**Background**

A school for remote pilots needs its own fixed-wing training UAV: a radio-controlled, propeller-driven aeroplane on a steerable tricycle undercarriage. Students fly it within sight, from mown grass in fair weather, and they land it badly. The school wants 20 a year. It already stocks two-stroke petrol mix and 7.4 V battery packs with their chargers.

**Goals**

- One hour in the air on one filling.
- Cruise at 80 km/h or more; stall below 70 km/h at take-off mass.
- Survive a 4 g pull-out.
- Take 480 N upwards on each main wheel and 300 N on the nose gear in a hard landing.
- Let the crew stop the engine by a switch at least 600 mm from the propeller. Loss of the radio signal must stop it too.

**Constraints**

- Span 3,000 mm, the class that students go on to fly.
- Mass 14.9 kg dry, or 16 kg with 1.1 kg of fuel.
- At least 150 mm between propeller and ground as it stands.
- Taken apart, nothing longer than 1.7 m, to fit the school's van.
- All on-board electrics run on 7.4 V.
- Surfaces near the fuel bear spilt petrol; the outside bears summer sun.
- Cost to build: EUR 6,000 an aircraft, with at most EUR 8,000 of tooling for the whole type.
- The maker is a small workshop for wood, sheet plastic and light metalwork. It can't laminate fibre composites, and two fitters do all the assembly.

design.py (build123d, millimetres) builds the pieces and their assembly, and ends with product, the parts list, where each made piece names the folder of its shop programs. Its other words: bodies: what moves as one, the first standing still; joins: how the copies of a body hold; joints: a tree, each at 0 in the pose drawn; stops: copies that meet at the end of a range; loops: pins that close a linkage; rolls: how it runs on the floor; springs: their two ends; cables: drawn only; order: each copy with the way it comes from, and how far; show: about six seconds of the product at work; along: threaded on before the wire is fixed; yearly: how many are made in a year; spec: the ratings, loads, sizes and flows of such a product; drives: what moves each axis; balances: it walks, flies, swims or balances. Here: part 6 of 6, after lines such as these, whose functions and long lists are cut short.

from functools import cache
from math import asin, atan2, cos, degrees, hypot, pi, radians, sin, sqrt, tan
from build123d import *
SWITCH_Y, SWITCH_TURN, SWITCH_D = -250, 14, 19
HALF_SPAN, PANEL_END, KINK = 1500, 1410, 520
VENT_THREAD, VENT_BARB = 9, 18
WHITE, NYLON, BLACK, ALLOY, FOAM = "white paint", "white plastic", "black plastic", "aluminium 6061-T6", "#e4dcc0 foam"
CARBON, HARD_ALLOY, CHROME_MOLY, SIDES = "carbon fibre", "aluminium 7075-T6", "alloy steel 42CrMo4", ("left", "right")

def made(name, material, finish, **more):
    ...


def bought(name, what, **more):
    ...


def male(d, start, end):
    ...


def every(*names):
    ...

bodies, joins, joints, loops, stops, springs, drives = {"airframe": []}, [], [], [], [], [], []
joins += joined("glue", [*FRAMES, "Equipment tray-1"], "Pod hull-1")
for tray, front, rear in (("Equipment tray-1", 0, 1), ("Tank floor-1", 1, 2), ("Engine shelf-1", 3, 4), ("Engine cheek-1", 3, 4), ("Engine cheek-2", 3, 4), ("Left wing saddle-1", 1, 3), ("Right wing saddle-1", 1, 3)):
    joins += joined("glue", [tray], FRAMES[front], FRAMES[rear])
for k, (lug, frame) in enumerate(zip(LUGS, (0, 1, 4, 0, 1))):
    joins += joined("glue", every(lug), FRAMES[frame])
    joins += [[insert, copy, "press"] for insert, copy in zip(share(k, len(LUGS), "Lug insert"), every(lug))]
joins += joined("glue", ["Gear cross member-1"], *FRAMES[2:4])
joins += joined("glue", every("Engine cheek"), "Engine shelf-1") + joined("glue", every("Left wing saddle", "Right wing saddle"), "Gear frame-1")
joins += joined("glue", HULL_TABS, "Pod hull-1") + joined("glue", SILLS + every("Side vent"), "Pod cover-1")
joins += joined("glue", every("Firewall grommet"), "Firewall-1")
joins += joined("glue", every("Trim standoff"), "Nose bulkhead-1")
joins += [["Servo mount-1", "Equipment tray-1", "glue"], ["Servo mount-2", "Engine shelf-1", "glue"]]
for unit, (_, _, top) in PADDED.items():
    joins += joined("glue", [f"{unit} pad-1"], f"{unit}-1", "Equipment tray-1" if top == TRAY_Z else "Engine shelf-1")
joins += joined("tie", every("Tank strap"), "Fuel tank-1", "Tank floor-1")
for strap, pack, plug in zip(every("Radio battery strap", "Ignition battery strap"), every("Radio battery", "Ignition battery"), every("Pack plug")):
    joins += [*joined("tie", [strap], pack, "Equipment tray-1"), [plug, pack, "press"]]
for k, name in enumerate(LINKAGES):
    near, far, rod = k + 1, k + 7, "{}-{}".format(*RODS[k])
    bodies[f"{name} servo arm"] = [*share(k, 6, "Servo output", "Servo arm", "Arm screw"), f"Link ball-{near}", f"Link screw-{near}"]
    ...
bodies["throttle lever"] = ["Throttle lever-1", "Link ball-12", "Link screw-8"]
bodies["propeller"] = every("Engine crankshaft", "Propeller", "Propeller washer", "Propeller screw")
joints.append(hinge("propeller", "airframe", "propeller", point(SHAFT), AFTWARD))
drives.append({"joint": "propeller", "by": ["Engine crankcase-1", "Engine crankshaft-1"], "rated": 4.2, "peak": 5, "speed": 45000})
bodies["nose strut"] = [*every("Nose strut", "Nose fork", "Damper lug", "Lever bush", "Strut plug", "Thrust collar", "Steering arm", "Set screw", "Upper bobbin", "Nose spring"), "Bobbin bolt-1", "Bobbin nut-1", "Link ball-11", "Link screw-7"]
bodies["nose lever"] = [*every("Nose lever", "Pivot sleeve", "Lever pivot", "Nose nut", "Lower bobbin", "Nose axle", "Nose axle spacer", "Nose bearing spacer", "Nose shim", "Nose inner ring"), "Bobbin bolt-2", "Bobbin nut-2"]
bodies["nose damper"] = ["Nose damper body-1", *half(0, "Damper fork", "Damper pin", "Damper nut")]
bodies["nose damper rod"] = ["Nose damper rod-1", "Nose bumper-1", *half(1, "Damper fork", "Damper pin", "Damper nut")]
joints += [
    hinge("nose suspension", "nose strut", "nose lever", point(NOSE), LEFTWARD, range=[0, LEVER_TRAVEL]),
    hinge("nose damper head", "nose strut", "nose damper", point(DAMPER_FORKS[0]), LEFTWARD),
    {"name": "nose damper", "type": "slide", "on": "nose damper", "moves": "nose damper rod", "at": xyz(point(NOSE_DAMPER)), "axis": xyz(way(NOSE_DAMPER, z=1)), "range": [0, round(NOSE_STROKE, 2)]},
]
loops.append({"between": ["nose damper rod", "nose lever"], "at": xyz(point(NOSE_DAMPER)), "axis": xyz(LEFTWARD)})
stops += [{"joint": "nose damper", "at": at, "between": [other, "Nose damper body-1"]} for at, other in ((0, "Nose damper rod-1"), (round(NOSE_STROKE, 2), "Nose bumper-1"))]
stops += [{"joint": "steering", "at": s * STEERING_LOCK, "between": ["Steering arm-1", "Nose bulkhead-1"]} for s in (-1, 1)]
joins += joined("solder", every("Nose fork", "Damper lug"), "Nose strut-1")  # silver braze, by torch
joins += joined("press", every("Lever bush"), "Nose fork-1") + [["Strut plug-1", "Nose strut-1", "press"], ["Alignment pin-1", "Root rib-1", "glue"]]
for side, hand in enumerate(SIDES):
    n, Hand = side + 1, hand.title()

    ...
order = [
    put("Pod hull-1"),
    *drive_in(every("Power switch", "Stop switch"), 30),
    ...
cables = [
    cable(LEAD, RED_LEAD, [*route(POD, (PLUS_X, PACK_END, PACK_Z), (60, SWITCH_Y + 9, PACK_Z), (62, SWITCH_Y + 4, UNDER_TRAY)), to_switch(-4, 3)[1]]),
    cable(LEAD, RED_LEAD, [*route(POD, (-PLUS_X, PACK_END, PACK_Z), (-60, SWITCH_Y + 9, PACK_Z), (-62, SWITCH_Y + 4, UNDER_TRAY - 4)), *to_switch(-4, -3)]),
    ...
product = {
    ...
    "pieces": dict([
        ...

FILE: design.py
        made("Air scoop", "aluminium 5052-H32", "aluminium"),
        bought("Scoop screw", "TAPPING 2.9x9.5"),
        bought("Fuel tank", "petrol tank 1.5 l with weighted felt pickup filter, and elbows for vent and filling", finish="#e8e6dc plastic", material="HDPE", grams=160),
        bought("Vent fitting", "bulkhead hose nipple M6 for 3 bore", finish="brass", material="brass", grams=3, threads=[male(6, 0, -VENT_THREAD)]),
        bought("Fuelling valve", "self-closing fuelling valve M6 for 3 bore", finish="brass", material="brass", grams=4, threads=[male(6, 0, -VENT_THREAD)]),
        bought("Fitting seal", "NBR sealing washer 6 x 10 x 1", finish="black rubber", material="rubber NBR", grams=0.1),
        bought("Fitting nut", "ISO4032 M6"),
        bought("Tank strap", "hook-and-loop strap 20 x 450", finish="black fabric", material="fabric", grams=7),
        bought("Radio battery", "lithium battery 7.4 V 5 Ah 30 A with protection, thermistor and XT30 socket", finish="#2850a0 plastic", grams=270),
        bought("Radio battery strap", "hook-and-loop strap 20 x 230", finish="black fabric", material="fabric", grams=3),
        bought("Ignition battery", "lithium battery 7.4 V 2 Ah with protection, thermistor and XT30 socket", finish="#2850a0 plastic", grams=110),
        bought("Ignition battery strap", "hook-and-loop strap 20 x 150", finish="black fabric", material="fabric", grams=3),
        bought("Pack plug", "XT30 plug 15 A, 30 A peak", finish="yellow plastic", material="PA6", grams=1),
        bought("Board post", "nylon spacer 3.2 x 6", finish=NYLON, material="PA6", grams=0.2),
        made("Power board", "FR4", "green"),
        bought("Board screw", "ISO4762 M3x16"),
        bought("Board nut", "ISO10511 M3"),
        bought("Controller pad", "self-adhesive foam pad 3 mm", finish="dark grey foam", material="foam", grams=1),
        bought("Controller", "stabilising flight controller 7.4 V 2 W with gyros, barometer and manual override", finish=BLACK, grams=38),
        bought("Receiver pad", "self-adhesive foam pad 3 mm", finish="dark grey foam", material="foam", grams=1),
        bought("Receiver", "8-channel radio receiver 2.4 GHz 7.4 V 0.5 W with built-in antennas", finish=BLACK, grams=18),
        bought("Ignition box pad", "self-adhesive foam pad 3 mm", finish="dark grey foam", material="foam", grams=1),
        bought("Ignition box", "capacitor-discharge ignition 7.4 V 5 W", finish="aluminium", grams=120),
        bought("Ignition cut-off pad", "self-adhesive foam pad 3 mm", finish="dark grey foam", material="foam", grams=1),
        bought("Ignition cut-off", "opto-isolated radio switch 7.4 V 3 A, open without signal", finish="red plastic", grams=15),
        bought("Power switch", "two-pole latching panel switch M19, 12 V 20 A", finish=BLACK, grams=18, threads=[male(SWITCH_D, 0, -12)]),
        bought("Stop switch", "latching ignition stop switch M19, 12 V 5 A", finish=BLACK, grams=18, threads=[male(SWITCH_D, 0, -12)]),
        bought("Switch nut", "panel nut M19 x 1", finish="steel", grams=3, threads=[{"male": False, "d": SWITCH_D, "pitch": 1, "from": [0, 0, 0], "to": [0, 0, -3]}]),
        bought("Wing plug", "latching six-pole connector 8 A a pole, plug and socket", finish="green plastic", grams=5),
        bought("Lead plug", "latching three-pole connector 8 A, plug and socket", finish=BLACK, material="PA6", grams=2),
    ]),
    "bodies": bodies,
    "joins": joins,
    "joints": joints,
    "loops": loops,
    "stops": stops,
    "springs": springs,
    "drives": drives,
    "cables": cables,
    "order": order,
    "balances": True,  # it flies; at rest it stands on its wheels
    "rolls": {"along": [0, -1, 0], "wheels": [[f"{hand} {kind.lower()} wheel", f"{kind} tyre-{side + 1}"] for kind in ("Main", "Nose") for side, hand in enumerate(SIDES)]},
    "show": [
        {"move": {"left aileron": 20, "right aileron": -15, "left ruddervator": 25, "right ruddervator": 25, "steering": 30, "throttle": -35, "propeller": 360}, "seconds": 1.2},
        {"move": {"left aileron": -15, "right aileron": 20, "left ruddervator": -25, "right ruddervator": 25, "steering": -30, "propeller": 1080}, "seconds": 1.2},
        {"move": {"left aileron": 0, "right aileron": 0, "left ruddervator": 0, "right ruddervator": 0, "steering": 0, "throttle": 35, "propeller": 2160}, "seconds": 1},
        {"move": {"roll": 900, "propeller": 5040, "left ruddervator": -20, "right ruddervator": -20}, "seconds": 2, "steady": True},
        {"move": {"roll": 1500, "propeller": 6480, "left suspension": 30, "right suspension": 30, "nose suspension": 25}, "seconds": 1, "steady": True},
    ],
    "spec": {
        "size": [2 * HALF_SPAN, None, None],
        "grams": 14900,
        "volts": 7.4,
        "run_hours": 1,
        "loads": [{"on": tyre, "newtons": newtons, "way": [0, 0, 1]} for kind, newtons in (("Main", 480), ("Nose", 150)) for tyre in every(f"{kind} tyre")],  # design loads, above those on landing at a sink of 2.1 m/s
    },
}
